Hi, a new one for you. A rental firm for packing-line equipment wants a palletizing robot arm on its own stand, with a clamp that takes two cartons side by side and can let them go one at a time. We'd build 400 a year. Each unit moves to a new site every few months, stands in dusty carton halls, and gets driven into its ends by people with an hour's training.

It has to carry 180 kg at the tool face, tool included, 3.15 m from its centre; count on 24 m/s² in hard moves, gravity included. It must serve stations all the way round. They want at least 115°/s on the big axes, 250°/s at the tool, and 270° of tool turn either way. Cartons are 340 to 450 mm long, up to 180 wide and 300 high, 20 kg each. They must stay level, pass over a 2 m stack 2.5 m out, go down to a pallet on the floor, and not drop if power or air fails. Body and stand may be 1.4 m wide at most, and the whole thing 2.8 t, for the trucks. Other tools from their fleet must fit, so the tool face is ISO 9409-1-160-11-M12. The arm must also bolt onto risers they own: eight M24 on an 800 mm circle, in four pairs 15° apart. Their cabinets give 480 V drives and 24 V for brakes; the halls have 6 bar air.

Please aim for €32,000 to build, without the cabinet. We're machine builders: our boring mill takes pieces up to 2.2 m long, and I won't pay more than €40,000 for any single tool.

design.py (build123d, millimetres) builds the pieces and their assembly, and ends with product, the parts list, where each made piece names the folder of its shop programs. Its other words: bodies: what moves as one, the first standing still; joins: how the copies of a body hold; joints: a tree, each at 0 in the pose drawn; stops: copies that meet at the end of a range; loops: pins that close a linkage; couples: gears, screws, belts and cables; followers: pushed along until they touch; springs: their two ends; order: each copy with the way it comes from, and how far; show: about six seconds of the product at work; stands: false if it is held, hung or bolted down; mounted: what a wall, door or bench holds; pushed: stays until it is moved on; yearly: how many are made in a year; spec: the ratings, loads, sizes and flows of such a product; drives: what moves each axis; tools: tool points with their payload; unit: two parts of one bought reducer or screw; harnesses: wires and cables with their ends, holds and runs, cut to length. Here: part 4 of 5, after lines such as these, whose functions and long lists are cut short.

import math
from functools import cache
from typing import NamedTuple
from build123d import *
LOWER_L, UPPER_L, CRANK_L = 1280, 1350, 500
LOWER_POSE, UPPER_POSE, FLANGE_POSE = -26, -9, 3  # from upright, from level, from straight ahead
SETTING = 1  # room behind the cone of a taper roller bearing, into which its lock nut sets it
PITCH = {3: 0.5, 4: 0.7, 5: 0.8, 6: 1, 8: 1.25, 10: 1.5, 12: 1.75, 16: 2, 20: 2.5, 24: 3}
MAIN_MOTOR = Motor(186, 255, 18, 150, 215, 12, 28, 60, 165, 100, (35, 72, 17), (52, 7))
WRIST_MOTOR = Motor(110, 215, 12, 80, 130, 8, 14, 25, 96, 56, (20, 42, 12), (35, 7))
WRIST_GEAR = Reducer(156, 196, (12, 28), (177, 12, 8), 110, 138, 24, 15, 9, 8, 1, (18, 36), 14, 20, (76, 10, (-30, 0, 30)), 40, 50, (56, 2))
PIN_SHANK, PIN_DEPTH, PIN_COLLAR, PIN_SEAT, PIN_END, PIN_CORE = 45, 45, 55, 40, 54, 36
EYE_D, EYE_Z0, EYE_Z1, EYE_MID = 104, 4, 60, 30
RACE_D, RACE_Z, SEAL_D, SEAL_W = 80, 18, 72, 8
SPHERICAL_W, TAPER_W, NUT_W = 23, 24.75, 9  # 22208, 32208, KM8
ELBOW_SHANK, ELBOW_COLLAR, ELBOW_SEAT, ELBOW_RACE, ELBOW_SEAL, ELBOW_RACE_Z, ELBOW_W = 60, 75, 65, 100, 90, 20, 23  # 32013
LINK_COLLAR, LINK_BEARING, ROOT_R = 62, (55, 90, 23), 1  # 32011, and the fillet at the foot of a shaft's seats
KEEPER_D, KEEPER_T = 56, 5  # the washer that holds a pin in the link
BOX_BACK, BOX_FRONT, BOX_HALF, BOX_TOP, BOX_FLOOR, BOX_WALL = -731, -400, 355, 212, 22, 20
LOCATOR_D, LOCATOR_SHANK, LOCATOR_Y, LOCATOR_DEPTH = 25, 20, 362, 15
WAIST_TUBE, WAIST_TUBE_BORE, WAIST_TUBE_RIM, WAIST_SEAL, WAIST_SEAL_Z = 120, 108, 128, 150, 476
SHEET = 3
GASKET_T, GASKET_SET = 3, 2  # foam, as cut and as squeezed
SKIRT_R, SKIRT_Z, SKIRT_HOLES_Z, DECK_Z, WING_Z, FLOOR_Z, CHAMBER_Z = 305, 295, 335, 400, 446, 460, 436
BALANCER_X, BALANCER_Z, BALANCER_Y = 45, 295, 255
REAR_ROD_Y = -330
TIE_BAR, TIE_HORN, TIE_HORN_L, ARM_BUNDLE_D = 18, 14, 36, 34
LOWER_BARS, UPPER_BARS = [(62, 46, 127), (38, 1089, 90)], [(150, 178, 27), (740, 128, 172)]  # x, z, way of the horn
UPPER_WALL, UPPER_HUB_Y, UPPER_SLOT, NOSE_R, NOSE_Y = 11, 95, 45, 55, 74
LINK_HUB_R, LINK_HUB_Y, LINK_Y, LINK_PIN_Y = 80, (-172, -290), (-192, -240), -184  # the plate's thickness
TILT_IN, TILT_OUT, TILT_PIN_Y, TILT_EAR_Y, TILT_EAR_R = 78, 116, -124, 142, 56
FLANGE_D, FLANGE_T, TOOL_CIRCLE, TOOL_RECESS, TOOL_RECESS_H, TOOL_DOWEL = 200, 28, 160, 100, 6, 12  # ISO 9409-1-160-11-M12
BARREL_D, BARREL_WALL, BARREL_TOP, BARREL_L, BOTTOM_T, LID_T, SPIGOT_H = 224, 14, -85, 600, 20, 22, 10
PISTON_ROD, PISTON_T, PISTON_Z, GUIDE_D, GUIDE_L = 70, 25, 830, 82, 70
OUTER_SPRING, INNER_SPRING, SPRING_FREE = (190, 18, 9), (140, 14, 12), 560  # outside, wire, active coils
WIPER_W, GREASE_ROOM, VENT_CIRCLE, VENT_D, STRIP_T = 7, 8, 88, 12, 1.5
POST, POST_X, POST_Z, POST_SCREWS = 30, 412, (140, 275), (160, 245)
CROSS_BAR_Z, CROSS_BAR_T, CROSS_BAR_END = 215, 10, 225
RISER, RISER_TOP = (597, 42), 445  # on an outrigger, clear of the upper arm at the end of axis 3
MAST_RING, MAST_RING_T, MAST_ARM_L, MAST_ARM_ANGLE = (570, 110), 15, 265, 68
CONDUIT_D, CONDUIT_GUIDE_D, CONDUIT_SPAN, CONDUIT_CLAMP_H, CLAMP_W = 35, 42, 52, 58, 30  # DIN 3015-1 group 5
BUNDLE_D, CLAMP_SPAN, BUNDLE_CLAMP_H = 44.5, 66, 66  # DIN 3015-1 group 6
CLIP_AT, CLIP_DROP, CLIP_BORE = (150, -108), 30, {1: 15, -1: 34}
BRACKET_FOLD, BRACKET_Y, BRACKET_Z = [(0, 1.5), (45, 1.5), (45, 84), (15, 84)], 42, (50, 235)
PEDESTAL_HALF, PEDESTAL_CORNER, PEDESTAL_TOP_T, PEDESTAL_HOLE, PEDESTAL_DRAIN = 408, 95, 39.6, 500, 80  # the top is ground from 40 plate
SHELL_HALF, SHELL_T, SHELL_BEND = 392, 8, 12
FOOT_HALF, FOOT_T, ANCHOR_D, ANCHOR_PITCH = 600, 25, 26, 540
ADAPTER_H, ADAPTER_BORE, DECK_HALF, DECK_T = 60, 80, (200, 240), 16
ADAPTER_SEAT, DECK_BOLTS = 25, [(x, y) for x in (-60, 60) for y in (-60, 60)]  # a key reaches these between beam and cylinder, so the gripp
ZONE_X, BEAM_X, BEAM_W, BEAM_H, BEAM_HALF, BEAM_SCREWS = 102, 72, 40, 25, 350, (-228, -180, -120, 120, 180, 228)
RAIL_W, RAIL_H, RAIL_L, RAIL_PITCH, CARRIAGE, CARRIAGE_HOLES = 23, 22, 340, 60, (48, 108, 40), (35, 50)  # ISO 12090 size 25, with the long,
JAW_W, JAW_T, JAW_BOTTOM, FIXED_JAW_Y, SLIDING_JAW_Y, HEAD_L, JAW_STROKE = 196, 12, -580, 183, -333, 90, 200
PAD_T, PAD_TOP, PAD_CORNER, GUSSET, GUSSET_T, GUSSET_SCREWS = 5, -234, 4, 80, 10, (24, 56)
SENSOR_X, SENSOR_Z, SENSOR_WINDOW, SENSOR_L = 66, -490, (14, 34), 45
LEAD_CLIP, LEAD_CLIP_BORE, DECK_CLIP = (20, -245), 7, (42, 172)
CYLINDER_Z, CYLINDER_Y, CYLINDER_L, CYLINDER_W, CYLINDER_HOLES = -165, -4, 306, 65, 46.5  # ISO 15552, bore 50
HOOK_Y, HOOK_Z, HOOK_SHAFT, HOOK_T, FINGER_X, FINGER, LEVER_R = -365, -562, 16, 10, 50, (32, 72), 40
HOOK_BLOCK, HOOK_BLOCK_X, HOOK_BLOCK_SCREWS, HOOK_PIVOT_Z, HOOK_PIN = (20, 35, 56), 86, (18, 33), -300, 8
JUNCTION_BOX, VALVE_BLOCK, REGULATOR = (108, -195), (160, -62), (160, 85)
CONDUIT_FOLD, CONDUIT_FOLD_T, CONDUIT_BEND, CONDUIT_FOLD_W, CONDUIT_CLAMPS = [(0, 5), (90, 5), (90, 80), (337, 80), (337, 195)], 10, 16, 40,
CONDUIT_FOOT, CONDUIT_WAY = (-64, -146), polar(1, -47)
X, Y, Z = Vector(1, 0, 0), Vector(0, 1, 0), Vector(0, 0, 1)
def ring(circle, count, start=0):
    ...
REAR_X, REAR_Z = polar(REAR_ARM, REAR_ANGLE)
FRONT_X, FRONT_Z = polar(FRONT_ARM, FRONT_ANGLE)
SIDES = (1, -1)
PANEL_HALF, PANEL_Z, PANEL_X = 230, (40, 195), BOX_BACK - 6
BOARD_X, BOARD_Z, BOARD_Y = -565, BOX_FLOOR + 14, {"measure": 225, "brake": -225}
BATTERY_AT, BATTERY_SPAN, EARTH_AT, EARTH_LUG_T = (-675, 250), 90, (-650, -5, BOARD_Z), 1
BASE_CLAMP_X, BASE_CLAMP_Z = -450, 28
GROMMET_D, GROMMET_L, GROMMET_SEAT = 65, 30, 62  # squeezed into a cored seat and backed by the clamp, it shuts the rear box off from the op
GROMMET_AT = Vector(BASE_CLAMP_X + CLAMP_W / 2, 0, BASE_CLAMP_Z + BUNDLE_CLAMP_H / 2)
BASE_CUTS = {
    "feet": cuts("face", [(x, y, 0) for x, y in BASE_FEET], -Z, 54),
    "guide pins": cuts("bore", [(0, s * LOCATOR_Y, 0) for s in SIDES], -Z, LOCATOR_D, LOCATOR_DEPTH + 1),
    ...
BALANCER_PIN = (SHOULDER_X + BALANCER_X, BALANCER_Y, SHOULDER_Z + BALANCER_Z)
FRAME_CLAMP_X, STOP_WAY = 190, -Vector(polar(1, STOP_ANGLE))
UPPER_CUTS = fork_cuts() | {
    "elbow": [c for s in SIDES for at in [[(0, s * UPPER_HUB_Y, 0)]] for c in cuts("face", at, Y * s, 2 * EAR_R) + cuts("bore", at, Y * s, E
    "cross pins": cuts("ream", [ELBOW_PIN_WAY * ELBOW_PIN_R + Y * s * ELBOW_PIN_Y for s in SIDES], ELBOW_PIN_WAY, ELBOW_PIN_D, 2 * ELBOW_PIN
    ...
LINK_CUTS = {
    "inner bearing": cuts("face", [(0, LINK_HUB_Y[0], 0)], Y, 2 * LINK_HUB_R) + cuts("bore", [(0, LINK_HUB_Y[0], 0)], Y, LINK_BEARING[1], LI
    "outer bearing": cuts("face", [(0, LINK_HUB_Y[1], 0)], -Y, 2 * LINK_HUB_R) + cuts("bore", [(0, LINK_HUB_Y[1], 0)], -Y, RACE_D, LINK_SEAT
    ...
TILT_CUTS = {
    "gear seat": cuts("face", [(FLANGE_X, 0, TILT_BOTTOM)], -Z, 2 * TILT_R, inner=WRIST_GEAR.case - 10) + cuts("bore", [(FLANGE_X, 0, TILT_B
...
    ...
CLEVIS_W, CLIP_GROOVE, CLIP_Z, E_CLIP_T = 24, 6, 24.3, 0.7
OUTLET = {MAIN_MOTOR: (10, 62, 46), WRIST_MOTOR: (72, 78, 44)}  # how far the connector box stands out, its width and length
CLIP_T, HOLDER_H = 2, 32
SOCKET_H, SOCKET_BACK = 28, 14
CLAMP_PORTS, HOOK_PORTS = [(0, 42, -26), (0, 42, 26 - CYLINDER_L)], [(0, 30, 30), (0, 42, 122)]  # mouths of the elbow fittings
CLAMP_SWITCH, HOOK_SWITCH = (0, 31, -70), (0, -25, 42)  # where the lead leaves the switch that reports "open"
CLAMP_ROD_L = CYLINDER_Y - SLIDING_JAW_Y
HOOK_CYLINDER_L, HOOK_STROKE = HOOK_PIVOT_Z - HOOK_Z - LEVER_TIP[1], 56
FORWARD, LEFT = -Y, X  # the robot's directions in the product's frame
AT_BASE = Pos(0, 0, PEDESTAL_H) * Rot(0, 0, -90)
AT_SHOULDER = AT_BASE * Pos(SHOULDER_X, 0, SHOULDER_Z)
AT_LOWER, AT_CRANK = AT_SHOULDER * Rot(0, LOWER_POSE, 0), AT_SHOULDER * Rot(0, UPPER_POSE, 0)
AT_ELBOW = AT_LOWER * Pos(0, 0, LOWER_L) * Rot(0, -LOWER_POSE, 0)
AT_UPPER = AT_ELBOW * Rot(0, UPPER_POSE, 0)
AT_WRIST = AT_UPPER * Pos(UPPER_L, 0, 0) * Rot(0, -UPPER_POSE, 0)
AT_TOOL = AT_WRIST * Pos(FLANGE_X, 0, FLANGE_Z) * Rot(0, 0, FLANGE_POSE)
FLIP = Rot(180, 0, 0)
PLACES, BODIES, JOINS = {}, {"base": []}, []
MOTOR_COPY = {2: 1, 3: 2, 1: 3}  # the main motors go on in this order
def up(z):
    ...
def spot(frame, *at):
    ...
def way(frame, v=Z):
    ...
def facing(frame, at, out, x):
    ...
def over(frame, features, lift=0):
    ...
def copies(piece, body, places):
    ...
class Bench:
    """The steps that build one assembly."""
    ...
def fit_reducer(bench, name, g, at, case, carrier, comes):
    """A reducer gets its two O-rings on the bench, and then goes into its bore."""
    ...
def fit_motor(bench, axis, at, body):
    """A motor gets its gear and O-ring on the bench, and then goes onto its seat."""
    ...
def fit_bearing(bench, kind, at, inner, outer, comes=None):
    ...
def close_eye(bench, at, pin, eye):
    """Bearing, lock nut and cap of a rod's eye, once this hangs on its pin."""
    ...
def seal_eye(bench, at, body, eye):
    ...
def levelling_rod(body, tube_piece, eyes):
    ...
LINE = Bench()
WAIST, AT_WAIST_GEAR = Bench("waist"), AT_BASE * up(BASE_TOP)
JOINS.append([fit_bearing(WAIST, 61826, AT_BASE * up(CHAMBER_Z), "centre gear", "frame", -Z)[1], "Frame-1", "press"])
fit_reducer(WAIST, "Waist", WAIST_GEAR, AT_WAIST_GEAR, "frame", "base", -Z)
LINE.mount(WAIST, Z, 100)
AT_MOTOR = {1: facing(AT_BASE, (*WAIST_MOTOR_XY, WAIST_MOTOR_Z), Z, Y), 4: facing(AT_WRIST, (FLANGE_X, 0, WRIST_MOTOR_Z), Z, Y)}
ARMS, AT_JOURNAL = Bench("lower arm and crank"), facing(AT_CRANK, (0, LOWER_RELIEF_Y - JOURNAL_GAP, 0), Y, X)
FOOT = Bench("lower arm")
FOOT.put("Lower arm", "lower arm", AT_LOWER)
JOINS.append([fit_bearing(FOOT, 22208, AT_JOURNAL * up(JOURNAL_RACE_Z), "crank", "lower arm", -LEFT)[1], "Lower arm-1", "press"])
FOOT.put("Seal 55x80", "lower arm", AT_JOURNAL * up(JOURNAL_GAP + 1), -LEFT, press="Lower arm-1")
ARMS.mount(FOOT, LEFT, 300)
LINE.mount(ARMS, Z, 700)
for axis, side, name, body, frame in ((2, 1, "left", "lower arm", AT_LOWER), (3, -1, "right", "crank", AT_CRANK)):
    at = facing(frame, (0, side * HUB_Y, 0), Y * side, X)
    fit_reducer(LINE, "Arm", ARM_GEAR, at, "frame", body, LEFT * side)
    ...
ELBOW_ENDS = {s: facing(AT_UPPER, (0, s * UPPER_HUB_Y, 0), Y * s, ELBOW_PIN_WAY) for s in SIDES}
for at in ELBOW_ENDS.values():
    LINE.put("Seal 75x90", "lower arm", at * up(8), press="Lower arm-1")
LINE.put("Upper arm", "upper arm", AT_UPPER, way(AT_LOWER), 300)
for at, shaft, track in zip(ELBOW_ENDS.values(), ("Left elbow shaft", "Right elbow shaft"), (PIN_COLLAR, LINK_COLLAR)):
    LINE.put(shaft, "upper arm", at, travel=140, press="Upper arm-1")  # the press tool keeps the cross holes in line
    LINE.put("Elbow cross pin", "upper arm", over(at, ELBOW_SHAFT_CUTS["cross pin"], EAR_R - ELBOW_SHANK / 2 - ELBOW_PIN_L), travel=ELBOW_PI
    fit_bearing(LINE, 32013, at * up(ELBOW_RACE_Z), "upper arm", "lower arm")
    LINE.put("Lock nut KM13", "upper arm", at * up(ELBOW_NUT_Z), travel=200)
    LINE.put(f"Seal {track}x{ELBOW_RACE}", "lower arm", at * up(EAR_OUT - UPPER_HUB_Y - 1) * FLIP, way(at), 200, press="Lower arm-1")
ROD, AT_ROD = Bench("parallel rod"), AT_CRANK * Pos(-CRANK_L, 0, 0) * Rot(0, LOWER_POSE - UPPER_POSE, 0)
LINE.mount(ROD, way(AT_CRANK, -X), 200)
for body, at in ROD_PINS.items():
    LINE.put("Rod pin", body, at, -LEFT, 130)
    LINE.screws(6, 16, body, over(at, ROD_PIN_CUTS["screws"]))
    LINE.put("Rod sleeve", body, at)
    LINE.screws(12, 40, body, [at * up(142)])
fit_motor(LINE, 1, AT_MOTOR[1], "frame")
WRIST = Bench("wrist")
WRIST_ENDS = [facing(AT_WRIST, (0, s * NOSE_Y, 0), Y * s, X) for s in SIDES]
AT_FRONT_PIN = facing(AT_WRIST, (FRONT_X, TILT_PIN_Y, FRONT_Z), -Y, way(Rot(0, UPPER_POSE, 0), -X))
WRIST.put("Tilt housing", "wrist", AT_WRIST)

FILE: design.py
fit_reducer(WRIST, "Wrist", WRIST_GEAR, AT_TOOL * up(FLANGE_T), "wrist", "tool", -Z)
PLACES["Wrist reducer case"][-1] *= Rot(0, 0, -FLANGE_POSE)
WRIST.screws(8, 30, "wrist", over(AT_WRIST, TILT_CUTS["gear screws"], WRIST_GEAR.rim_z[1] - WRIST_GEAR.rim_z[0]))
WRIST.put("Tool flange", "tool", AT_TOOL, -Z)
WRIST.screws(10, 30, "tool", over(AT_TOOL, FLANGE_CUTS["gear screws"]))
fit_motor(WRIST, 4, AT_MOTOR[4], "wrist")
WRIST.put("Wrist oil plug", "tool", over(AT_TOOL, FLANGE_CUTS["drain plug"]), travel=20)
for at in over(AT_WRIST, TILT_CUTS["oil plugs"] + TILT_CUTS["grease plugs"]):
    WRIST.put("Wrist oil plug", "wrist", at, travel=20)
WRIST.put("Pivot pin", "wrist", AT_FRONT_PIN, press="Tilt housing-1")
for at in WRIST_ENDS:
    seal_eye(WRIST, at, "wrist", "Tilt housing-1")
LINE.mount(WRIST, FORWARD, 200)
for at in WRIST_ENDS:
    LINE.put("Pivot pin", "upper arm", at, travel=130, press="Upper arm-1")
    fit_bearing(LINE, 32208, at * up(RACE_Z + SETTING), "upper arm", "wrist")
    LINE.put("Lock nut KM8", "upper arm", at * up(RACE_Z + SETTING + TAPER_W))
    LINE.put("End cover", "wrist", at * up(TILT_EAR_Y - NOSE_Y - 10), press="Tilt housing-1")

# ---- Levelling linkage
LINK, AT_HUB = Bench("link"), ELBOW_ENDS[-1]
AT_LINK_FRONT = facing(AT_ELBOW, (FRONT_X, LINK_PIN_Y, FRONT_Z), Y, way(Rot(0, UPPER_POSE, 0), X))
AT_LINK_REAR, AT_REAR_PIN = (facing(frame, (REAR_X, REAR_ROD_Y, REAR_Z), -Y, way(Rot(0, LOWER_POSE, 0)) * s) for frame, s in ((AT_ELBOW, -1), (AT_SHOULDER, 1)))
LINK.put("Link", "link", AT_ELBOW)
for at in (AT_LINK_FRONT, AT_LINK_REAR):
    LINK.put("Pivot pin", "link", at, press="Link-1")
for seat in LINK_CUTS["washer seats"]:
    LINK.put("Keeper washer", "link", AT_ELBOW * seat.place)
    LINK.screws(12, 120 if seat.out == Y else 35, "link", [AT_ELBOW * seat.place * up(KEEPER_T)])
fit_bearing(LINK, 32011, AT_HUB * up(LINK_RACES[0]) * FLIP, "upper arm", "link")
LINK.put("Seal 62x90", "link", AT_HUB * up(LINK_Z[0] + 1), LEFT, press="Link-1")
LINK.mount(levelling_rod("front rod", "Front tube", [AT_LINK_FRONT, AT_FRONT_PIN]), LEFT, 80)
close_eye(LINK, AT_LINK_FRONT, "link", "front rod")
LINE.mount(LINK, -LEFT, 150)
fit_bearing(LINE, 32208, AT_HUB * up(LINK_RACES[1]), "upper arm", "link")
LINE.put("Lock nut KM8", "upper arm", AT_HUB * up(LINK_RACES[1] + TAPER_W))
LINE.put("End cover", "link", AT_HUB * up(LINK_Z[1] - 10), press="Link-1")
close_eye(LINE, AT_FRONT_PIN, "wrist", "front rod")
LINE.put("Pivot pin", "frame", AT_REAR_PIN, press="Frame-1")
LINE.mount(levelling_rod("rear rod", "Rear tube", [AT_REAR_PIN, AT_LINK_REAR]), -LEFT, 80)
close_eye(LINE, AT_REAR_PIN, "frame", "rear rod")
close_eye(LINE, AT_LINK_REAR, "link", "rear rod")

# ---- Balancer
BALANCER = Bench("balancer")
BALANCER_LINE = spot(Rot(0, LOWER_POSE, 0), 0, 0, LOWER_L) - Vector(BALANCER_X, 0, BALANCER_Z)
AT_EAR, AT_EYE = facing(AT_ELBOW, (0, BALANCER_Y, 0), Y, -BALANCER_LINE), facing(AT_BASE, BALANCER_PIN, Y, BALANCER_LINE)
AT_BARREL, AT_PULL = facing(AT_EAR, (0, 0, EYE_MID), -X, Z), facing(AT_EYE, (0, 0, EYE_MID), X, Z)
SPRING_SEAT = BARREL_END + SPIGOT_H
SPRING_L = round(PISTON_Z - BALANCER_LINE.length - SPRING_SEAT, 2)
BALANCER.put("Balancer barrel", "barrel", AT_BARREL)
BALANCER.put("Barrel bottom", "barrel", AT_BARREL * up(BARREL_END), -way(AT_BARREL), weld="Balancer barrel-1")
BALANCER.put("Guide bush", "barrel", AT_BARREL * up(BARREL_END - BOTTOM_T + GUIDE_L - BUSH_L), travel=650, press="Barrel bottom-1")
BALANCER.put("Seal 70x82", "barrel", AT_BARREL * up(BARREL_END - BOTTOM_T + WIPER_W) * FLIP, -way(AT_BARREL), press="Barrel bottom-1")
for piece in ("Breather", "Grease nipple"):
    BALANCER.put(piece, "barrel", over(AT_BARREL * up(BARREL_END), BOTTOM_CUTS[piece.lower()]), travel=20)
PULL = Bench("pull rod")
PULL.put("Pull rod", "piston", AT_PULL)
PULL.put("Rod eye", "piston", AT_EYE, -way(AT_PULL))
PULL.put("Cross pin", "piston", AT_EYE * Pos(CROSS_PIN_X, 0, 0), press="Rod eye-5")
PULL.put("Rod cover", "piston", AT_PULL, travel=850, glue="Pull rod-1")  # retaining compound
BALANCER.mount(PULL, -way(AT_PULL), 600)
for piece in ("Outer spring", "Inner spring"):
    BALANCER.put(piece, "barrel", AT_BARREL * up(SPRING_SEAT), travel=620)
HEAD = Bench("piston")
HEAD.put("Balancer piston", "piston", AT_PULL)
HEAD.steps.append({"put": copies("Guide strip", "piston", AT_PULL * up(PISTON_GROOVE[1] + 0.1)), "in_place": "wound"})  # laid round the groove, in grease
BALANCER.mount(HEAD, way(AT_PULL), 200)  # a press holds it down on the springs until the nut is tight
BALANCER.put("Lock nut KM8", "piston", AT_PULL * up(PISTON_Z + PISTON_T), travel=200)
BALANCER.put("Balancer lid", "barrel", AT_EAR, way(AT_BARREL))
BALANCER.screws(6, 30, "barrel", over(AT_BARREL, BARREL_CUTS["lid screws"], LID_T - 8))
BALANCER.put("Jack hole plug", "barrel", [facing(AT_EAR, (LID_FACE + 1, c.at.Y, c.at.Z), -X, Y) for c in BALANCER_LID_CUTS["jack holes"]], travel=20)
seal_eye(BALANCER, AT_EAR, "barrel", "Balancer lid-1")
seal_eye(BALANCER, AT_EYE, "piston", "Rod eye-5")
LINE.put("Pivot pin", "frame", AT_EYE, press="Frame-1")
LINE.mount(BALANCER, LEFT, 250)  # two M12 screws in the jack holes keep its length meanwhile, and the plugs go in afterwards
close_eye(LINE, AT_EAR, "upper arm", "barrel")
close_eye(LINE, AT_EYE, "frame", "piston")


def make_outer_spring():
    return make_ring(OUTER_SPRING[0] - 2 * OUTER_SPRING[1], OUTER_SPRING[0], SPRING_L)


def make_inner_spring():
    return make_ring(INNER_SPRING[0] - 2 * INNER_SPRING[1], INNER_SPRING[0], SPRING_L)


# ---- Gripper
GRIPPER = Bench("gripper")
GRIPPER.put("Gripper deck", "tool", AT_TOOL)
for piece, (x, y) in (("Junction box", JUNCTION_BOX), ("Valve block", VALVE_BLOCK), ("Regulator", REGULATOR)):
    GRIPPER.put(piece, "tool", AT_TOOL * Pos(x, y, DECK_TOP))
GRIPPER.screws(5, 25, "tool", [p * FLIP for p in over(AT_TOOL, DECK_CUTS["unit screws"], -DECK_T)])
GRIPPER.put("Lead clip", "tool", AT_TOOL * Pos(*DECK_CLIP, DECK_TOP))
GRIPPER.screws(6, 12, "tool", over(AT_TOOL, DECK_CUTS["clip screw"], CLIP_T))


def jaw(name, piece, body, at, top, side):
    """A jaw plate, stiffened against its head by two gussets, with its rubber pad, whose window lies to one side."""
    bench, (holes, screw) = Bench(name), (FIXED_JAW_CUTS, 25) if piece == "Fixed jaw" else (JAW_CUTS, 16)
    bench.put(piece, body, at)
    bench.put("Gusset", body, [facing(at, (s * BEAM_X + GUSSET_T / 2, 0, -JAW_T), -X, Y) for s in SIDES], way(at, Y))
    bench.screws(5, screw, body, over(at, holes["gusset screws"]))
    bench.put("Jaw head", body, at)
    bench.screws(5, 16, body, over(at, HEAD_CUTS["gusset screws"]))
    if piece == "Sliding jaw":
        bench.put("Cylinder lug", body, facing(at, (-HOOK_T / 2, -JAW_T - LUG_H, HOOK_PIVOT_Z - top), X, Y), way(at, -Y))
        bench.screws(5, 16, body, over(at, SLIDING_JAW_CUTS["lug screws"]))
    bench.put("Jaw pad", body, facing(at, (0, PAD_T * (side > 0), -top), -Y * side, X * side), way(at, Y), glue=f"{piece}-{len(PLACES[piece])}")
    return bench


ZONES = {n: AT_TOOL * Pos(s * ZONE_X, 0, 0) for n, s in zip((1, 2), SIDES)}
for n, zone in ZONES.items():
    slide, hook, barrel_body, rod = (f"{b} {n}" for b in ("jaw", "hook", "hook cylinder", "hook piston"))
    side = SIDES[n - 1]
    GRIPPER.put("Gripper beam", "tool", [zone * Pos(s * BEAM_X, 0, 0) for s in SIDES], -Z)
    GRIPPER.screws(8, 35, "tool", [AT_TOOL * Pos(*q) for q in DECK_SCREWS[side]], above=120)
    for s in SIDES:
        rail = facing(zone, (s * BEAM_X, -BEAM_HALF, BEAM_Z), -Z, -X)
        GRIPPER.put("Guide rail", "tool", rail)
        GRIPPER.screws(6, 25, "tool", [rail * Pos(0, y, RAIL_H - 9) for y in RAIL_HOLES])
        GRIPPER.put("Guide carriage", slide, rail * Pos(0, BEAM_HALF + SLIDING_JAW_Y + HEAD_L / 2, 0), way(zone, -Y), 120)
    fixed, cylinder, ram = facing(zone, (0, FIXED_JAW_Y, BEAM_Z), Z, -X), facing(zone, (0, CYLINDER_Y, CYLINDER_Z), -Y, X), Bench(f"clamp cylinder {n}")
    front, rear = (facing(zone, (0, y - s * FOOT_REACH, BEAM_Z), -Z, Y * s) for y, s in ((CYLINDER_Y, -1), (CYLINDER_Y + CYLINDER_L, 1)))
    ram.unit([("Clamp cylinder", "tool", cylinder), ("Clamp piston", slide, cylinder)], Z, 0)
    ram.put("Cylinder foot", "tool", front, way(front, X), 400)
    ram.screws(8, 16, "tool", over(front, CYLINDER_FOOT_CUTS["cylinder screws"]))
    GRIPPER.mount(ram, -Z, 150)
    GRIPPER.screws(6, 16, "tool", over(front, CYLINDER_FOOT_CUTS["beam screws"]))
    GRIPPER.mount(jaw(f"fixed jaw {n}", "Fixed jaw", "tool", fixed, BEAM_Z, -side), way(zone, Y), 300)
    GRIPPER.screws(6, 25, "tool", [p * FLIP for p in over(fixed, HEAD_CUTS["beam screws"], -JAW_T)])
    GRIPPER.put("Cylinder foot", "tool", rear, way(rear, X), 90)
    GRIPPER.screws(8, 16, "tool", over(rear, CYLINDER_FOOT_CUTS["cylinder screws"]))
    GRIPPER.screws(6, 16, "tool", over(rear, CYLINDER_FOOT_CUTS["beam screws"]))
    sliding, shaft = zone * Pos(0, SLIDING_JAW_Y, SLIDE_Z), facing(zone, (0, HOOK_Y, HOOK_Z), X, Y)
    bench, fork = jaw(f"sliding jaw {n}", "Sliding jaw", slide, sliding, SLIDE_Z, side), Bench(hook)
    fork.put("Hook shaft", hook, shaft)
    fork.put("Hook lever", hook, shaft * up(-HOOK_T / 2), travel=120, weld=f"Hook shaft-{n}")
    for s in SIDES:
        fork.put("Hook finger", hook, shaft * up(s * FINGER_X - HOOK_T / 2), way(shaft) * s, weld=f"Hook shaft-{n}")
    blocks = [zone * Pos(s * HOOK_BLOCK_X, HOOK_Y, HOOK_Z) for s in SIDES]
    for s, block in zip(SIDES, blocks):
        fork.put("Hook block", slide, block, way(shaft) * s)
    bench.mount(fork, way(zone, -Y), 50)
    bench.screws(5, 45, slide, [p for block in blocks for p in over(block, HOOK_BLOCK_CUTS["screws"])])
    small = facing(zone, (0, HOOK_Y + LEVER_TIP[0], HOOK_PIVOT_Z), -Z, X)
    bench.unit([("Hook cylinder", barrel_body, small), ("Hook piston", rod, small)], way(zone, -Y), 50)
    for body, z in ((barrel_body, 0), (rod, HOOK_CYLINDER_L)):
        at = facing(small, (-CLEVIS_W / 2, 0, z), X, -Y)
        pin = bench.put("Clevis pin", body, at, -way(at), 30)
        bench.put("E-clip", body, at * up(CLIP_Z), way(at, -X), 20, snap=pin)
    bench.put("Carton sensor", slide, over(sliding, SLIDING_JAW_CUTS["sensors"])[n - 1], travel=30)
    clip = facing(zone, (side * LEAD_CLIP[0], SLIDING_JAW_Y - JAW_T, LEAD_CLIP[1]), -Y, X * side)
    bench.put("Lead clip", slide, clip, travel=30)
    bench.screws(6, 12, slide, [clip * up(CLIP_T)])
    GRIPPER.mount(bench, way(zone, -Y), 120)
    GRIPPER.screws(6, 20, slide, [p * FLIP for p in over(sliding, HEAD_CUTS["carriage screws"], -JAW_T)])
    GRIPPER.put("Piston rod nut", slide, cylinder * up(CLAMP_ROD_L + JAW_T), travel=30)
AT_CONDUIT_BRACKET = facing(AT_TOOL, (*CONDUIT_FOOT, DECK_TOP), Z, CONDUIT_WAY)

CONDUIT_HOLDERS = [facing(AT_CONDUIT_BRACKET, (CONDUIT_FACE, 0, z), X, Y) for z in CONDUIT_CLAMPS]
GRIPPER.put("Conduit bracket", "tool", AT_CONDUIT_BRACKET)
GRIPPER.screws(6, 25, "tool", over(AT_CONDUIT_BRACKET, CONDUIT_BRACKET_CUTS["foot screws"]))
GRIPPER.put("Conduit holder", "tool", CONDUIT_HOLDERS)
GRIPPER.screws(5, 20, "tool", over(AT_CONDUIT_BRACKET, CONDUIT_BRACKET_CUTS["holder screws"]))
LINE.put("Dowel 12x30", "tool", AT_TOOL * Pos(TOOL_PIN) * up(-14), -Z, press="Tool flange-1")
LINE.put("Gripper adapter", "tool", AT_TOOL, -Z)
LINE.screws(12, 45, "tool", [AT_TOOL * Pos(x, y, -ADAPTER_SEAT) * FLIP for x, y in TOOL_BOLTS], above=ADAPTER_H)
LINE.put("Dowel 12x30", "tool", over(AT_TOOL, DECK_CUTS["dowels"], -14), -Z, press="Gripper adapter-1")
LINE.mount(GRIPPER, -Z, 300)
LINE.screws(10, 40, "tool", [AT_TOOL * Pos(x, y, BEAM_TOP) * FLIP for x, y in DECK_BOLTS], above=130)

# ---- Mast and connector bracket
MAST = Bench("mast")
AT_BRACKET = facing(AT_WRIST, (CROSS_BAR_X + CROSS_BAR_T, BRACKET_Y, BRACKET_MID), X, Y)
AT_USER_SOCKET, WRIST_UNIONS = over(AT_BRACKET, BRACKET_CUTS["socket"])[0], over(AT_BRACKET, BRACKET_CUTS["air"])
AT_CROSS_CLAMP = facing(AT_WRIST, (CROSS_BAR_X, CROSS_CLAMP_Y, CROSS_BAR_Z), -X, Y)
AT_ARM_CLAMP = facing(AT_WRIST * MAST_ARM_AT, (MAST_ARM_L - 36, POST / 2, POST / 2), Y, X)


def fit_unions(bench, body, places):
    bench.put("Air union", body, places, travel=40)
    bench.put("Union nut", body, [p * up(-SHEET) * FLIP for p in places], travel=30)


MAST.put("Mast post", "wrist", AT_WRIST)
MAST.put("Mast outrigger", "wrist", AT_WRIST * up(POST_Z[1]))
MAST.screws(6, 30, "wrist", over(AT_WRIST * up(POST_Z[1]), OUTRIGGER_CUTS["post screws"]))
MAST.put("Mast riser", "wrist", AT_WRIST)
MAST.screws(6, 30, "wrist", over(AT_WRIST * up(POST_Z[1]), OUTRIGGER_CUTS["riser screws"]))
MAST.put("Mast ring", "wrist", AT_WRIST * up(RISER_TOP))
MAST.screws(5, 20, "wrist", over(AT_WRIST * up(RISER_TOP), MAST_RING_CUTS["riser screws"]))
MAST.put("Ring collar", "wrist", AT_WRIST * Pos(*MAST_RING, RISER_TOP + MAST_RING_T), glue="Mast ring-1")  # retaining compound
MAST.put("Mast arm", "wrist", AT_WRIST * MAST_ARM_AT)
MAST.screws(5, 45, "wrist", over(AT_WRIST * MAST_ARM_AT, MAST_ARM_CUTS["ring screws"]))
MAST.put("Cross bar", "wrist", AT_WRIST, -FORWARD)
MAST.screws(5, 20, "wrist", over(AT_WRIST, CROSS_BAR_CUTS["post screws"]))
MAST.put("Connector bracket", "wrist", AT_BRACKET)
MAST.screws(5, 20, "wrist", over(AT_WRIST, CROSS_BAR_CUTS["bracket screws"]))
MAST.put("Nut M5", "wrist", over(AT_BRACKET, BRACKET_CUTS["bar screws"]), travel=20)
MAST.put("Signal socket", "wrist", AT_USER_SOCKET, travel=30)
MAST.put("Panel nut", "wrist", AT_USER_SOCKET * up(-SHEET) * FLIP, travel=30)
fit_unions(MAST, "wrist", WRIST_UNIONS)
for piece, at in (("Conduit clamp", AT_CROSS_CLAMP), ("Conduit guide", AT_ARM_CLAMP)):
    MAST.put(piece, "wrist", at)
    MAST.screws(6, 70, "wrist", [at * Pos(s * CONDUIT_SPAN / 2, 0, CONDUIT_CLAMP_H) for s in SIDES])
LINE.mount(MAST, FORWARD, 200)
LINE.screws(8, 45, "wrist", over(AT_WRIST, POST_CUTS["housing screws"]))
AT_CLIP = {s: facing(AT_WRIST, (CLIP_AT[0], s * TILT_OUT, CLIP_AT[1]), Y * s, -Z) for s in SIDES}
AT_NOSE_CLIP = next(facing(AT_UPPER, c.at, c.out, -Y) for c in UPPER_CUTS["clip screw"])
for piece, at in zip(("Cable clip", "Hose clip"), AT_CLIP.values()):
    LINE.put(piece, "wrist", at)
    LINE.screws(6, 12, "wrist", [at * up(CLIP_T)])
LINE.put("Hose clip", "upper arm", AT_NOSE_CLIP, travel=120)
LINE.screws(6, 12, "upper arm", [AT_NOSE_CLIP * up(CLIP_T)], above=110)

# ---- Boards, battery, harness clamps and connector plate
AT_PANEL = facing(AT_BASE, (PANEL_X - GASKET_SET, 0, 0), -X, -Y)
AT_LID, SQUEEZED = AT_BASE * up(BOX_TOP + GASKET_SET), up(-(GASKET_T + GASKET_SET) / 2)
AT_BOARD = {k: AT_BASE * Pos(BOARD_X, y, BOARD_Z) for k, y in BOARD_Y.items()}
HARNESS_CLAMPS = {"base": facing(AT_BASE, (BASE_CLAMP_X, 0, BASE_CLAMP_Z), Z, Y), "frame": facing(AT_BASE, (FRAME_CLAMP_X, 0, FLOOR_Z + 20), Z, Y)}
LINE.put("Measurement board", "base", AT_BOARD["measure"], travel=200)
LINE.put("Brake board", "base", AT_BOARD["brake"], travel=200)
LINE.put("Battery", "base", AT_BASE * Pos(*BATTERY_AT, BOARD_Z), travel=200)
LINE.screws(3, 8, "base", over(AT_BASE, BASE_CUTS["board screws"] + BASE_CUTS["battery screws"], BOARD_T), above=200)
AT_GROMMET = facing(AT_BASE, GROMMET_AT, X, Y)  # bedded in sealant, which also fills the gaps in the bundle
LINE.steps.append({"put": copies("Harness grommet", "base", AT_GROMMET), "path": [list(-FORWARD * GROMMET_L), [0, 0, 220]]})
JOINS.append(["Harness grommet-1", "Base-1", "press"])
for body, at in HARNESS_CLAMPS.items():
    LINE.put("Harness clamp", body, at, travel=220 if body == "base" else 30)
    LINE.screws(6, 80, body, [at * Pos(s * CLAMP_SPAN / 2, 0, BUNDLE_CLAMP_H) for s in SIDES], above=120 if body == "base" else 2)
PANEL = Bench("connector plate")
PANEL.put("Connector plate", "base", AT_PANEL)
AT_SOCKET = {k: AT_PANEL * Pos(x, PANEL_MID, SHEET) for k, x in PANEL_SOCKETS.items()}
for piece, (k, at) in zip(("Power socket", "Heavy-duty socket"), AT_SOCKET.items()):
    PANEL.put(piece, "base", at, travel=30)
    PANEL.screws(4, 12, "base", [at * Pos(x, y, 4) for x, y in SOCKET_SCREWS[k]])
    PANEL.put("Nut M4", "base", [at * Pos(x, y, -SHEET) * FLIP for x, y in SOCKET_SCREWS[k]], travel=20)
fit_unions(PANEL, "base", [AT_PANEL * Pos(*q, SHEET) for q in PANEL_AIR])
PANEL.put("Signal socket", "base", AT_PANEL * Pos(*PANEL_LINK, SHEET))
PANEL.put("Brake button", "base", [AT_PANEL * Pos(*q, SHEET) for q in PANEL_BUTTONS])
PANEL.put("Panel nut", "base", [AT_PANEL * Pos(*q) * FLIP for q in [PANEL_LINK, *PANEL_BUTTONS]])
PANEL.put("Button guard", "base", AT_PANEL * up(SHEET))
PANEL.screws(4, 20, "base", over(AT_PANEL * up(SHEET), GUARD_CUTS["screws"]))
PANEL.put("Nut M4", "base", [AT_PANEL * Pos(*q) * FLIP for q in GUARD_SCREWS], travel=20)
LINE.put("Plate gasket", "base", AT_PANEL * SQUEEZED)
LINE.mount(PANEL, -FORWARD, 80)
LINE.screws(6, 16, "base", over(AT_BASE, BASE_CUTS["panel screws"], GASKET_SET + SHEET))
LINE.screws(8, 12, "base", over(AT_BASE, BASE_CUTS["earth screw"], EARTH_LUG_T), above=200)
LINE.put("Lid gasket", "base", AT_LID * SQUEEZED)
LINE.put("Base lid", "base", AT_LID)
LINE.screws(6, 16, "base", over(AT_BASE, BASE_CUTS["lid screws"], GASKET_SET + SHEET))

# ---- Pedestal: it comes last, so that the harness is coiled in the dome while this is open from below
PEDESTAL = Bench("pedestal")
PEDESTAL.put("Pedestal foot", "base", Location())
for turn in (0, 180):
    PEDESTAL.put("Pedestal shell", "base", facing(Rot(0, 0, turn + 90), (0, -SHELL_HALF - SHELL_T / 2, FOOT_T + SHELL_L / 2), Y, X), Z, weld=["Pedestal foot-1"] + ["Pedestal shell-1"] * bool(turn))
PEDESTAL.put("Pedestal top", "base", AT_BASE * up(-PEDESTAL_TOP_T), weld=["Pedestal shell-1", "Pedestal shell-2"])
PEDESTAL.put("Guide pin", "base", [AT_BASE * Pos(0, s * LOCATOR_Y) for s in SIDES], press="Pedestal top-1")
PEDESTAL.put("Loop liner", "base", AT_BASE)  # the coil glides on it
PEDESTAL.screws(6, 12, "base", [AT_BASE * Pos(x, y, SHEET) for x, y in LINER_SCREWS])
LINE.mount(PEDESTAL, -Z, 100)
for at in over(AT_BASE, BASE_CUTS["bolts"]):
    LINE.steps.append({"put": copies("Washer M24", "base", at), "path": [[0, 0, 130], list(LEFT * math.copysign(400, at.position.dot(LEFT)))]})
    LINE.put("Bolt M24x140", "base", at * up(4), travel=145)


# ======== Wiring
# Rails, all from the controller cabinet, which holds the fuses, the drives and the stop circuit that cuts drives and brake supply:
#   drives 1-3   3 x 480 V, 16 A (57 A peak)   power socket -> 4 x 4 screened -> M23 hybrid plug (630 V, 28 A) of each main motor
#                (130 degrees a second is 4409 rpm and 400 V of back-EMF; the 35 N m at stall take 23 A)
#   drive 4      3 x 480 V, 3.5 A (10 A peak)  power socket -> 4 x 1.5 screened -> M17 plug of the wrist motor
#   brakes       24 V, 3.5 A                   power socket -> brake board (release line, or a button each) -> 2 x 0.75 to each brake
#   resolvers    24 V, 0.2 A, battery 7.2 V    link socket (with RS-485) -> measurement board -> 3 screened pairs to each resolver
#   user         24 V, 1 A                     user socket -> 8 x 0.5 screened -> wrist socket -> conduit -> junction box -> four valves, whose springs close jaws and hooks
#   sensors      24 V, 0.1 A                   two carton sensors, four cylinder switches, pressure switch -> input module in the junction box -> CAN pair of the user cable
#   earth        power socket -> M8 screw in the base, and a core to each motor
#   air          two lines of 12.7 bore, 6 bar; the blue one goes on through the conduit to regulator, valves and cylinders, the black one is spare and not fed;
#                if it fails, the non-return valve and the pilot check plates keep the cylinders charged, and the pressure switch stops the robot
AXES, PHASES, AIR_LINES = (1, 2, 3, 4), {"U": "black", "V": "brown", "W": "grey", "PE": "green-yellow"}, ("black", "blue")
USER_CORES = {"+24V_USER": "brown", "0V_USER": "blue", "CLAMP1": "white", "CLAMP2": "green", "HOOK1": "yellow", "HOOK2": "grey", "CAN_H": "pink", "CAN_L": "red"}


def points(frame, *path):
    return [list(spot(frame, *q)) for q in path]


def lead_end(on, by, frame, at, out, **more):
    return {"on": on, "by": by, "at": list(spot(frame, *at)), "out": list(way(frame, out))} | more


def contacts(on, by, frame, back, places):
    """The terminals on the back of a socket or button."""
    return lead_end(on, by, frame, (0, 0, -back), -Z, pins={str(k): list(spot(frame, x, y, -back)) for k, (x, y) in enumerate(places, 1)})


def held(frame, at, along, **by):
    return by | {"at": list(spot(frame, *at)), "along": list(way(frame, Vector(along).normalized()))}


def strap(frame, arm, bar, side):
    x, z, angle = bar
    return held(frame * Pos(x, 0, z) * Rot(0, -angle, 0), (TIE_HORN_L - 13, 0, side * (TIE_HORN + ARM_BUNDLE_D) / 2), X, tie=arm)


def tied(*via):
    return {"via": list(via), "cover": "ties"}


def cable(kind, d, a, b, cores):
    return {"kind": kind, "d": d, "from": a, "to": b, "cores": [[net, str(p), str(q), colour, amps] for net, p, q, colour, amps in cores]}


def user_cable(kind, d, a, b, count):
    return cable(kind, d, a, b, [(net, k, k, colour, 0.2) for k, (net, colour) in enumerate(list(USER_CORES.items())[:count], 1)])


def hose(colour, d, a, b):
    return {"kind": f"{colour} PU hose", "d": d, "from": a, "to": b}


def motor_cables(n):
    power, signal, first = (f"motor {n}", f"motor {n}", 7) if n < 4 else ("motor 4", "resolver 4", 1)
    windings = {f"EXCITE{n}": "white", "GND": "brown", "MIDDLE": "green", f"SIN{n}": "yellow", f"COS{n}": "grey"}
    return [
        cable(*(("4x4 screened robot cable", 11.9) if n < 4 else ("4x1.5 screened robot cable", 8.7)), "power", power,
              [(w if w == "PE" else f"{w}{n}", 4 * n - 4 + k, k, colour, MOTOR_AMPS[n] * (w != "PE")) for k, (w, colour) in enumerate(PHASES.items(), 1)]),
        cable("2x0.75 robot cable", 5.8, "brakes", power, [(f"BRAKE{n}", n, 5, "brown", BRAKE_AMPS[n]), ("GND", n + 4, 6, "blue", BRAKE_AMPS[n])]),
        cable("6x0.25 screened robot cable, twisted pairs", 6.1, f"channel {n}", signal, [(net, k + 1, first + k, colour, 0.02) for k, (net, colour) in enumerate([*windings.items(), ("MIDDLE", "pink")])]),
    ]


def air_line(name, colour, d, a, b, length, path):
    return {"name": name, "ends": {"a": a, "b": b}, "runs": [["a", length, *path, "b"]], "cables": [hose(colour, d, "a", "b")]}


UNION_ENDS = [(3, 0, -24), (3, 0, 22)]  # at the rim of the bore
INSERT = [(x, y) for y in (-24, -13, -2, 9, 22) for x in (-12, -4, 4, 12)]
MAIN_OUTLET = (MAIN_MOTOR.square / 2 + OUTLET[MAIN_MOTOR][0], 0, MAIN_MOTOR.length - 25)
WRIST_OUTLET = [(WRIST_MOTOR.square / 2 + 58, y, WRIST_MOTOR.length - OUTLET[WRIST_MOTOR][2]) for y in (-16, 12)]
MANIPULATOR = {
    "name": "Manipulator",
    "after": "@connector plate",
    "ends": {
        "power": contacts("Power socket-1", "ferrule", AT_SOCKET["power"], SOCKET_BACK, INSERT),
        "user": contacts("Heavy-duty socket-1", "ferrule", AT_SOCKET["user"], SOCKET_BACK, INSERT[4:12]),
        "brake supply": {"board": "Brake board-1", "ref": "J1"},
        "earth": lead_end("Base-1", "ring M8", AT_BASE, EARTH_AT, -Y, row=list(Z)),
        "brakes": {"board": "Brake board-1", "ref": "J3"},
        **{f"channel {n}": {"board": "Measurement board-1", "ref": f"J{n + 2}", "keyed": "stepped lead lengths and numbered sleeves"} for n in AXES},
        **{f"motor {n}": lead_end(f"Main motor cover-{k}", "M23 hybrid 13", AT_MOTOR[n], MAIN_OUTLET, X, keyed="each lead reaches only its own motor") | ({"exit": [0, 0, -1]} if n == 1 else {}) for n, k in MOTOR_COPY.items()},
        "motor 4": lead_end("Wrist motor cover-1", "M17 6", AT_MOTOR[4], WRIST_OUTLET[0], -Z),
        "resolver 4": lead_end("Wrist motor cover-1", "M12 8", AT_MOTOR[4], WRIST_OUTLET[1], -Z),
        "wrist socket": contacts("Signal socket-1", "lead", AT_USER_SOCKET, 16, ring(10, 8)),
        **{f"{c} inlet": lead_end(f"Air union-{k}", "fitting", AT_PANEL * Pos(*q, SHEET), UNION_ENDS[0], -Z) for k, c, q in zip((3, 4), AIR_LINES, PANEL_AIR)},
        **{f"{c} outlet": lead_end(f"Air union-{k}", "fitting", at, UNION_ENDS[0], -Z) for k, c, at in zip((1, 2), AIR_LINES, WRIST_UNIONS)},
    },
    "holds": {
        **{body: held(at, (0, 0, BUNDLE_CLAMP_H / 2), -Y, by=f"Harness clamp-{k}") for k, (body, at) in enumerate(HARNESS_CLAMPS.items(), 1)},
        "grommet": held(AT_GROMMET, (0, 0, GROMMET_L / 2), Z, by="Harness grommet-1"),
        "channels": held(AT_BASE, (-545, 150, 125), Y),
        **{name: strap(AT_LOWER, "Lower arm-1", bar, 1) for name, bar in zip(("shoulder", "below elbow"), LOWER_BARS)},
        **{name: strap(AT_UPPER, "Upper arm-1", bar, side) for name, bar, side in zip(("above elbow", "mid arm"), UPPER_BARS, (-1.1, -1))},
        "nose": held(AT_NOSE_CLIP, (CLIP_DROP, 0, ARM_BUNDLE_D / 2 + CLIP_T + 0.5), -Y, by="Hose clip-2"),
        **{name: held(AT_CLIP[s], (CLIP_DROP, 0, CLIP_BORE[s] / 2 + CLIP_T + 0.5), -Y * s, by=name.capitalize() + "-1") for s, name in zip(SIDES, ("cable clip", "hose clip"))},
        "wrist motor": held(AT_WRIST, (258, 128, -85), (1, -1, 5)),
        "bracket": held(AT_WRIST, (448, -60, 120), (0, 3, 4)),
    },
    "runs": [
        tied("power", 300, *points(AT_BASE, (-600, -45, 85)), "base"), ["user", 295, *points(AT_BASE, (-600, 35, 85)), "base"],
        ["power", 225, *points(AT_BASE, (-665, -110, 125), (-620, -190, 105)), "brake supply"],
        ["power", 150, *points(AT_BASE, (-675, -82, 95), (-655, -62, 50)), "earth"],
        ["black inlet", 285, "base"], ["blue inlet", 272, "base"],
        tied("brakes", 370, *points(AT_BASE, (-566, -200, 120), (-560, -100, 110), (-520, -20, 68)), "base"),
        *[[f"channel {n}", 160, *points(AT_BOARD["measure"], (0.85 * x + 5, 5, 75)), "channels"] for n, x in zip(AXES, RESOLVER_SOCKETS)],
        tied("channels", 230, *points(AT_BASE, (-540, 70, 100), (-510, 12, 66)), "base"),
        ["base", (CLAMP_W + GROMMET_L) / 2, "grommet"],
        {"via": ["grommet", 1430, *points(AT_BASE, (-330, 0, 52), (-230, -50, 48), (-130, -185, 45), (30, -205, 45), (140, -100, 55), (80, -5, 110), (5, 0, 210), (-15, 0, 400), (20, 0, 490), (90, 0, 522)), "frame"], "cover": "braid"},
        {"via": ["frame", 860, *points(AT_BASE, (255, 45, 510), (255, 150, 505), (225, 260, 500), (150, 335, 490), (0, 345, 490), (-90, 335, 560)), "motor 1"], "cover": "white sleeve"},
        *[{"via": ["frame", 720, *points(AT_BASE, (270, s * 50, 500), (282, s * 200, 505), (285, s * 380, 500), (295, s * 490, 515), (300, s * 555, 575)), f"motor {n}"], "cover": "white sleeve"} for n, s in zip((2, 3), SIDES)],
        ["frame", 740, *points(AT_BASE, (320, 0, 535), (410, 0, 630), (435, 0, 740), (385, 0, 830)), "shoulder"],
        {"via": ["shoulder", 1079, *points(AT_LOWER, (0, 0, 130), (10, 0, 600)), "below elbow"], "cover": "braid"},
        ["below elbow", 556, *points(AT_UPPER, (0, 0, 0), (35, 0, 75)), "above elbow"],
        tied("above elbow", 544, *points(AT_UPPER, (320, 0, 180)), "mid arm"), tied("mid arm", 333, "nose"),
        *[["nose", 700, *points(AT_UPPER, (1190, s * 12, 5)), *points(AT_WRIST, (-85, s * 45, -105), (20, s * 110, -145)), clip] for s, clip in zip(SIDES, ("cable clip", "hose clip"))],
        ["cable clip", 140, *points(AT_WRIST, (220, 130, -130)), "wrist motor"], ["wrist motor", 86, "motor 4"], ["wrist motor", 100, "resolver 4"],
        ["hose clip", 520, *points(AT_WRIST, (290, -148, -155), (385, -150, -105), (435, -122, 0)), "bracket"], ["bracket", 146, "black outlet"], ["bracket", 145, "wrist socket"],
        ["hose clip", 630, *points(AT_WRIST, (300, -132, -170), (395, -120, -150), (445, -108, -60), (454, -55, 60)), "blue outlet"],
    ],
    "wires": [["+24V", "power.17", "brake supply.1", "0.75 mm2 red", 3.5], ["RELEASE", "power.18", "brake supply.2", "0.75 mm2 orange", 3.5], ["GND", "power.19", "brake supply.3", "0.75 mm2 blue", 3.5],
              ["PE", "power.20", "earth.1", "4 mm2 green-yellow", 0]],
    "cables": [c for n in AXES for c in motor_cables(n)] + [user_cable("8x0.5 screened robot cable, twisted pairs", 8.3, "user", "wrist socket", 8)] + [hose(c, 17, f"{c} inlet", f"{c} outlet") for c in AIR_LINES],
}
BUTTON_LEADS = {
    "name": "Brake buttons",
    "after": "@connector plate",
    "ends": {"board": {"board": "Brake board-1", "ref": "J2"}} | {f"button {n}": contacts(f"Brake button-{n}", "solder", AT_PANEL * Pos(*q, SHEET), 28, ring(7, 2)) for n, q in zip(AXES, PANEL_BUTTONS)},
    "holds": {"fork": held(AT_BASE, (-650, -165, 140), -X)},
    "runs": [["board", 155, *points(AT_BASE, (-580, -190, 125)), "fork"], *[["fork", 85, f"button {n}"] for n in AXES]],
    "wires": [w for n in AXES for w in (["+24V_FUSED", f"board.{n}", f"button {n}.1", "0.5 mm2 red", 1], [f"BRAKE{n}", f"board.{n + 5}", f"button {n}.2", "0.5 mm2 brown", 1])],
}
LINK_LEAD = {
    "name": "Measurement link",
    "after": "@connector plate",
    "ends": {"board": {"board": "Measurement board-1", "ref": "J1"}, "socket": contacts("Signal socket-2", "solder", AT_PANEL * Pos(*PANEL_LINK, SHEET), 16, ring(10, 4))},
    "runs": [["board", 180, *points(AT_BASE, (-630, 188, 115), (-670, 165, 135)), "socket"]],
    "cables": [cable("4x0.25 screened cable, twisted pairs", 5, "board", "socket", [(net, k, k, colour, 0.2) for k, (net, colour) in enumerate((("+24V", "brown"), ("GND", "blue"), ("LINK_A", "white"), ("LINK_B", "black")), 1)])],
}
BATTERY_LEAD = {
    "name": "Battery",
    "after": "Battery-1",
    "ends": {"board": {"board": "Measurement board-1", "ref": "J2"}, "pack": lead_end("Battery-1", "lead", AT_BASE, (*BATTERY_AT, BOARD_Z + 36), Z, row=list(LEFT), pitch=3)},
    "runs": [["pack", 110, *points(AT_BASE, (-650, 253, 100)), "board"]],
    "wires": [["BATTERY", "pack.1", "board.1", "AWG24 red", 0.05], ["GND", "pack.2", "board.2", "AWG24 black", 0.05]],
}
AT_JUNCTION, AT_VALVES, AT_REGULATOR = (PLACES[piece][0] for piece in ("Junction box", "Valve block", "Regulator"))
DRESS = {
    "name": "Gripper dress",
    "ends": {
        "plug": lead_end("Signal socket-1", "M12 8", AT_USER_SOCKET, (0, 0, 18), Z), "box": lead_end("Junction box-1", "M12 8", AT_JUNCTION, (-52, -30, 28), -X, exit=list(way(AT_TOOL, -Y))),
        "union": lead_end("Air union-2", "fitting", WRIST_UNIONS[1], UNION_ENDS[1], Z), "regulator": lead_end("Regulator-1", "fitting", AT_REGULATOR, (-50, 10, 42), -X),
    },
    "holds": {
        "cross bar": held(AT_CROSS_CLAMP, (0, 0, CONDUIT_CLAMP_H / 2), -Y, by="Conduit clamp-1"),
        **{f"holder {k}": held(at, (0, 0, HOLDER_H), -Y, by=f"Conduit holder-{k}") for k, at in enumerate(CONDUIT_HOLDERS, 1)},
        "mouth": held(AT_CONDUIT_BRACKET, (255, 0, 10), -X),
    },
    "runs": [
        ["plug", 185, *points(AT_WRIST, (415, 190, 130), (380, 205, 135)), "cross bar"], ["union", 220, *points(AT_WRIST, (440, 165, 105), (385, 192, 125)), "cross bar"],
        *[{"via": via, "cover": "conduit 27"} for via in (  # the loop over the mast stands tall enough to give axis 4 its 300 degrees each way
            ["cross bar", 2480, *points(AT_WRIST, (385, 188, 290), (470, 172, 300), (550, 130, 335), (*MAST_RING, RISER_TOP - 25), (*MAST_RING, RISER_TOP + 70), (565, 102, 640), (585, 145, 750), (630, 223, 750), (655, 270, 630)),
             *points(AT_ARM_CLAMP, (0, 0, CONDUIT_CLAMP_H / 2)), *points(AT_WRIST, (660, 262, 324), (655, 209, 190), (625, 67, 109), (565, -130, 95), (495, -342, 97), (475, -404, 15)), "holder 2"],
            ["holder 2", CONDUIT_CLAMPS[1] - CONDUIT_CLAMPS[0], "holder 1"], ["holder 1", 194, *points(AT_CONDUIT_BRACKET, (347, 0, 38), (290, 0, 11)), "mouth"])],
        ["mouth", 140, "box"], ["mouth", 800, *points(AT_TOOL, (42, -262, -46), (45, -160, -46), (-90, -90, -45), (-125, 0, -48), (-70, 110, -42), (25, 120, -25)), "regulator"],
    ],
    "cables": [user_cable("8x0.25 robot cable, twisted pairs", 6, "plug", "box", 8), hose("blue", 10, "union", "regulator")],
}
VALVE_LEAD = {
    "name": "Valves",
    "ends": {"box": lead_end("Junction box-1", "M12 8", AT_JUNCTION, (-52, 20, 55), -X), "valves": lead_end("Valve block-1", "M12 8", AT_VALVES, (-30, -58, 25), -X)},
    "runs": [["box", 210, *points(AT_TOOL, (-25, -160, -5), (-20, -122, -15), (35, -120, -32)), "valves"]],
    "cables": [user_cable("6x0.25 cable", 5.5, "box", "valves", 6)],
}

HARNESSES = [MANIPULATOR, BUTTON_LEADS, LINK_LEAD, BATTERY_LEAD, DRESS, VALVE_LEAD,
             air_line("Valve supply", "blue", 10, lead_end("Regulator-1", "fitting", AT_REGULATOR, (18, -26, 25), -Y), lead_end("Valve block-1", "fitting", AT_VALVES, (18, 72, 25), Y), 49, [])]
for n, zone in ZONES.items():
    for k, colour in enumerate(AIR_LINES):
        z = DECK_TOP + 9 + 14 * k
        over_deck = [(146, 35, z), (118, 70, z), (108, 175, z)] if n == 1 else [(130, 30, z), (95, 75, z), (0, 135, z), (-85, 180, z)]
        below_deck = [(6, HOSE_WAY_Y, -68), (4, 215, -108), (0, 180, -123)] if k == 0 else [(-6, HOSE_WAY_Y, -68), (-3, 240, -112)]
        HARNESSES.append(air_line(f"Clamp {n} {colour}", colour, 6, lead_end("Valve block-1", "fitting", AT_VALVES, (2 - 12 * n, 72, z - DECK_TOP), Y),
                                  lead_end(f"Clamp cylinder-{n}", "fitting", PLACES["Clamp cylinder"][n - 1], CLAMP_PORTS[k], -Z * SIDES[k]), 370 + 125 * n - 165 * k,
                                  points(AT_TOOL, *over_deck) + points(zone, *below_deck)) | {"after": f"Clamp cylinder-{n}"})
        to_jaw = [(186, -300, z), (150, -410, z - 40)] if n == 1 else [(172, -270, z), (100, -385, z - 35), (-30, -440, z - 70)]
        HARNESSES.append(air_line(f"Hook {n} {colour}", colour, 6, lead_end("Valve block-1", "fitting", AT_VALVES, (38 - 12 * n, -72, z - DECK_TOP), -Y),
                                  lead_end(f"Hook cylinder-{n}", "fitting", PLACES["Hook cylinder"][n - 1], HOOK_PORTS[k], -Z), 420 + 120 * n + 110 * k, points(AT_TOOL, *to_jaw) + points(zone, (5, -454 - 12 * k, -210))))


def sensor_leads(name, sockets, sensors, holds, runs):
    """Three-wire sensors, two to each M12 duo plug, which is wired at the junction box."""
    plugs = {f"box {k}": lead_end("Junction box-1", "M12 4", AT_JUNCTION, (x, s * 42, 58), Y * s, keyed="numbered sleeves", fitted_in_place=True) for k, (x, s) in enumerate(sockets, 1)}
    cores = lambda end, pin: [("+24V_USER", 1, 1, "brown", 0.03), ("0V_USER", 3, 2, "blue", 0.03), (end.upper().replace(" ", "_"), pin, 3, "black", 0.01)]
    return {"name": name, "ends": plugs | sensors, "holds": holds, "runs": runs, "cables": [cable("3x0.14 robot cable", 3.5, f"box {k // 2 + 1}", end, cores(end, (4, 2)[k % 2])) for k, end in enumerate(sensors)]}


def in_clip(n, along):
    return held(PLACES["Lead clip"][n - 1], (CLIP_DROP, 0, LEAD_CLIP_BORE / 2 + CLIP_T + 0.5), along, by=f"Lead clip-{n}")


def switch_end(piece, n, at):
    return lead_end(f"{piece}-{n}", "lead", PLACES[piece][n - 1], at, -Z)


for (n, zone), s in zip(ZONES.items(), SIDES):
    carton, hook = f"carton {n}", f"hook open {n}"
    over_edge = [(175, -330, 0), (220, -400, -30), (205, -425, -100)] if n == 1 else [(65, -330, 0), (10, -415, 0), (-110, -450, -70)]
    HARNESSES.append(sensor_leads(
        f"Jaw sensors {n}", [(s * 36, -1)],
        {carton: lead_end(f"Carton sensor-{n}", "lead", PLACES["Carton sensor"][n - 1], (0, 0, SENSOR_L - JAW_T), Z), hook: switch_end("Hook cylinder", n, HOOK_SWITCH)},
        {"clip": in_clip(n + 1, -Y * s)},
        [["box 1", 400 + 90 * n, *points(AT_TOOL, *over_edge), *points(zone, (s * 58, -400, -165)), "clip"], ["clip", 295, *points(zone, (s * 58, -385, -370), (s * SENSOR_X, -420, -455)), carton],
         ["clip", 125, *points(zone, (s * 35, -364, -285), (s * 12, -366, -325)), hook]]))
HARNESSES.append(sensor_leads(
    "Deck sensors", [(-12, 1), (10, 1)],
    {f"jaw open {n}": switch_end("Clamp cylinder", n, CLAMP_SWITCH) for n in ZONES} | {"pressure": lead_end("Regulator-1", "M8 3", AT_REGULATOR, (-5, 56, 40), Y)},
    {"clip": in_clip(1, Y), "fork": held(AT_TOOL, (0, HOSE_WAY_Y, BEAM_Z), -Z)},
    [*[[f"box {k}", 322, *points(AT_TOOL, (106 + 6 * k, 0, -2), (100, 90, 0)), "clip"] for k in (1, 2)], ["clip", 150, *points(AT_TOOL, (88, 215, -42), (135, 215, -24)), "pressure"], ["clip", 160, *points(AT_TOOL, (55, 212, -45), (15, HOSE_WAY_Y, -42)), "fork"],
     *[["fork", 265, *points(ZONES[n], (-s * 75, 228, -128), (-s * 30, 225, -124), (-s * 13, 185, -124)), f"jaw open {n}"] for n, s in zip(ZONES, SIDES)]]))


# ======== Parts list
IRON, STEEL, S355, ALLOY_STEEL, ALUMINIUM = "ductile iron", "mild steel S235", "structural steel S355", "alloy steel 42CrMo4", "aluminium 6061-T6"
WHITE, GREY, BLACKENED, BRIGHT = "#f1f0e9 paint", "#8b8c86 paint", "blackened steel", "aluminium"

MADE = {
    "Pedestal foot": (STEEL, GREY),
    "Pedestal shell": (STEEL, GREY),
    "Pedestal top": (STEEL, GREY),
    "Guide pin": ("steel C45", BLACKENED),
    "Loop liner": ("acetal (POM)", "white plastic"),
    "Base": (IRON, WHITE),
    "Sync plate": (STEEL, "zinc steel"),
    "Button guard": ("acetal (POM)", "black plastic"),
    "Stop pin": (S355, "zinc steel"),
    "Base lid": (STEEL, WHITE),
    "Connector plate": (STEEL, "zinc steel"),
    "Lid gasket": ("foam", "black rubber"),
    "Plate gasket": ("foam", "black rubber"),
    "Cable tube": (STEEL, "zinc steel"),
    "Frame": (IRON, WHITE),
    "Waist pinion": ("case-hardening steel 16MnCr5", "steel"),
    "Gear cover": (IRON, WHITE),
    "Lower arm": (IRON, WHITE),
    "Crank": ("ductile iron EN-GJS-800-10", WHITE),
    "Crank journal": (ALLOY_STEEL, BLACKENED),
    "Parallel rod": (IRON, WHITE),
    "Rod pin": (ALLOY_STEEL, WHITE),
    "Rod sleeve": ("steel C45", WHITE),
    "Seal carrier": (STEEL, BLACKENED),
    "Upper arm": (IRON, WHITE),
    "Left elbow shaft": (ALLOY_STEEL, WHITE),
    "Right elbow shaft": (ALLOY_STEEL, WHITE),
    "Link": ("aluminium A356", WHITE),
    "Pivot pin": (ALLOY_STEEL, WHITE),
    "Rod eye": (IRON, WHITE),
    "Eye cap": (ALUMINIUM, WHITE),
    "Rear tube": (S355, WHITE),
    "Front tube": (S355, WHITE),
    "Tilt housing": (IRON, WHITE),
    "Tool flange": ("steel C45", BLACKENED),
    "Balancer barrel": (S355, WHITE),
    "Barrel bottom": (S355, WHITE),
    "Balancer lid": (IRON, WHITE),
    "Guide bush": ("phosphor bronze", "bronze"),
    "Balancer piston": (IRON, BLACKENED),
    "Pull rod": ("steel C45", "dark chrome"),
    "Rod cover": (STEEL, WHITE),
    "Outer spring": ("spring steel", BLACKENED),
    "Inner spring": ("spring steel", BLACKENED),
    "Measurement board": ("FR4", "green plastic"),
    "Brake board": ("FR4", "green plastic"),
    "Gripper adapter": (ALUMINIUM, BRIGHT),
    "Gripper deck": (ALUMINIUM, BRIGHT),
    "Gripper beam": (ALUMINIUM, BRIGHT),
    "Fixed jaw": (ALUMINIUM, BRIGHT),
    "Sliding jaw": (ALUMINIUM, BRIGHT),
    "Jaw head": (ALUMINIUM, "black paint"),
    "Gusset": (ALUMINIUM, "black paint"),
    "Jaw pad": ("rubber NBR", "black rubber"),
    "Cylinder foot": (STEEL, "zinc steel"),
    "Hook shaft": (STEEL, "zinc steel"),
    "Hook lever": (STEEL, "zinc steel"),
    "Hook finger": (STEEL, "zinc steel"),
    "Hook block": ("acetal (POM)", "white plastic"),
    "Cylinder lug": (STEEL, "zinc steel"),
    "Conduit bracket": (STEEL, "zinc steel"),
    "Mast post": (ALUMINIUM, BRIGHT),
    "Mast outrigger": (ALUMINIUM, BRIGHT),
    "Mast riser": (ALUMINIUM, BRIGHT),
    "Mast ring": (ALUMINIUM, BRIGHT),
    "Ring collar": (ALUMINIUM, BRIGHT),
    "Mast arm": (ALUMINIUM, BRIGHT),
    "Cross bar": (ALUMINIUM, BRIGHT),
    "Connector bracket": (STEEL, WHITE),
}
LIP_SEALS = {f"Seal {a}x{b}": (a, b, w) for a, b, w in ((PIN_COLLAR, SEAL_D, SEAL_W), (PIN_COLLAR, RACE_D, SEAL_W), (PIN_COLLAR, ELBOW_RACE, 10), (LINK_COLLAR, ELBOW_RACE, 10),
                                                       (LINK_COLLAR, LINK_BEARING[1], 10), (ELBOW_COLLAR, ELBOW_SEAL, SEAL_W), (WAIST_TUBE, WAIST_SEAL, 12))}


def thread(male, d, pitch, z0, z1, at=(0, 0)):
    return {"male": male, "d": d, "pitch": pitch, "from": [*at, z0], "to": [*at, z1]}


def tapped(points, d, z0, z1):
    return [thread(False, d, PITCH[d], z0, z1, q) for q in points]


def bought(name, grams, finish="steel", material="steel", threads=()):
    return {"bought": name, "grams": grams, "finish": finish, "material": material} | ({"threads": list(threads)} if threads else {})


PIECES = {name: {"folder": name.lower().replace(" ", "_"), "material": material, "finish": finish} for name, (material, finish) in MADE.items()}
PIECES |= {name: {"bought": "ISO4762 " + name.split()[1]} for name in PLACES if name.startswith("Screw ")}
for name in ("Screw M12x40", "Screw M8x30", "Screw M8x25", "Screw M6x30"):  # painted with the arm
    PIECES[name]["finish"] = WHITE
PIECES |= {name: bought("radial lip seal {}x{}x{} DIN 3760".format(*size), round(size[1] * size[2] / 25), "black rubber", "rubber NBR") for name, size in LIP_SEALS.items()}
for kind, title, grams in ((22208, "spherical roller bearing", 530), (32208, "taper roller bearing", 530), (32011, "taper roller bearing", 560), (32013, "taper roller bearing", 630), (61826, "C3 deep groove ball bearing", 930)):
    PIECES |= {f"Bearing {kind} {side} ring": bought(f"{title} {kind}", grams / 2) for side in ("inner", "outer")}
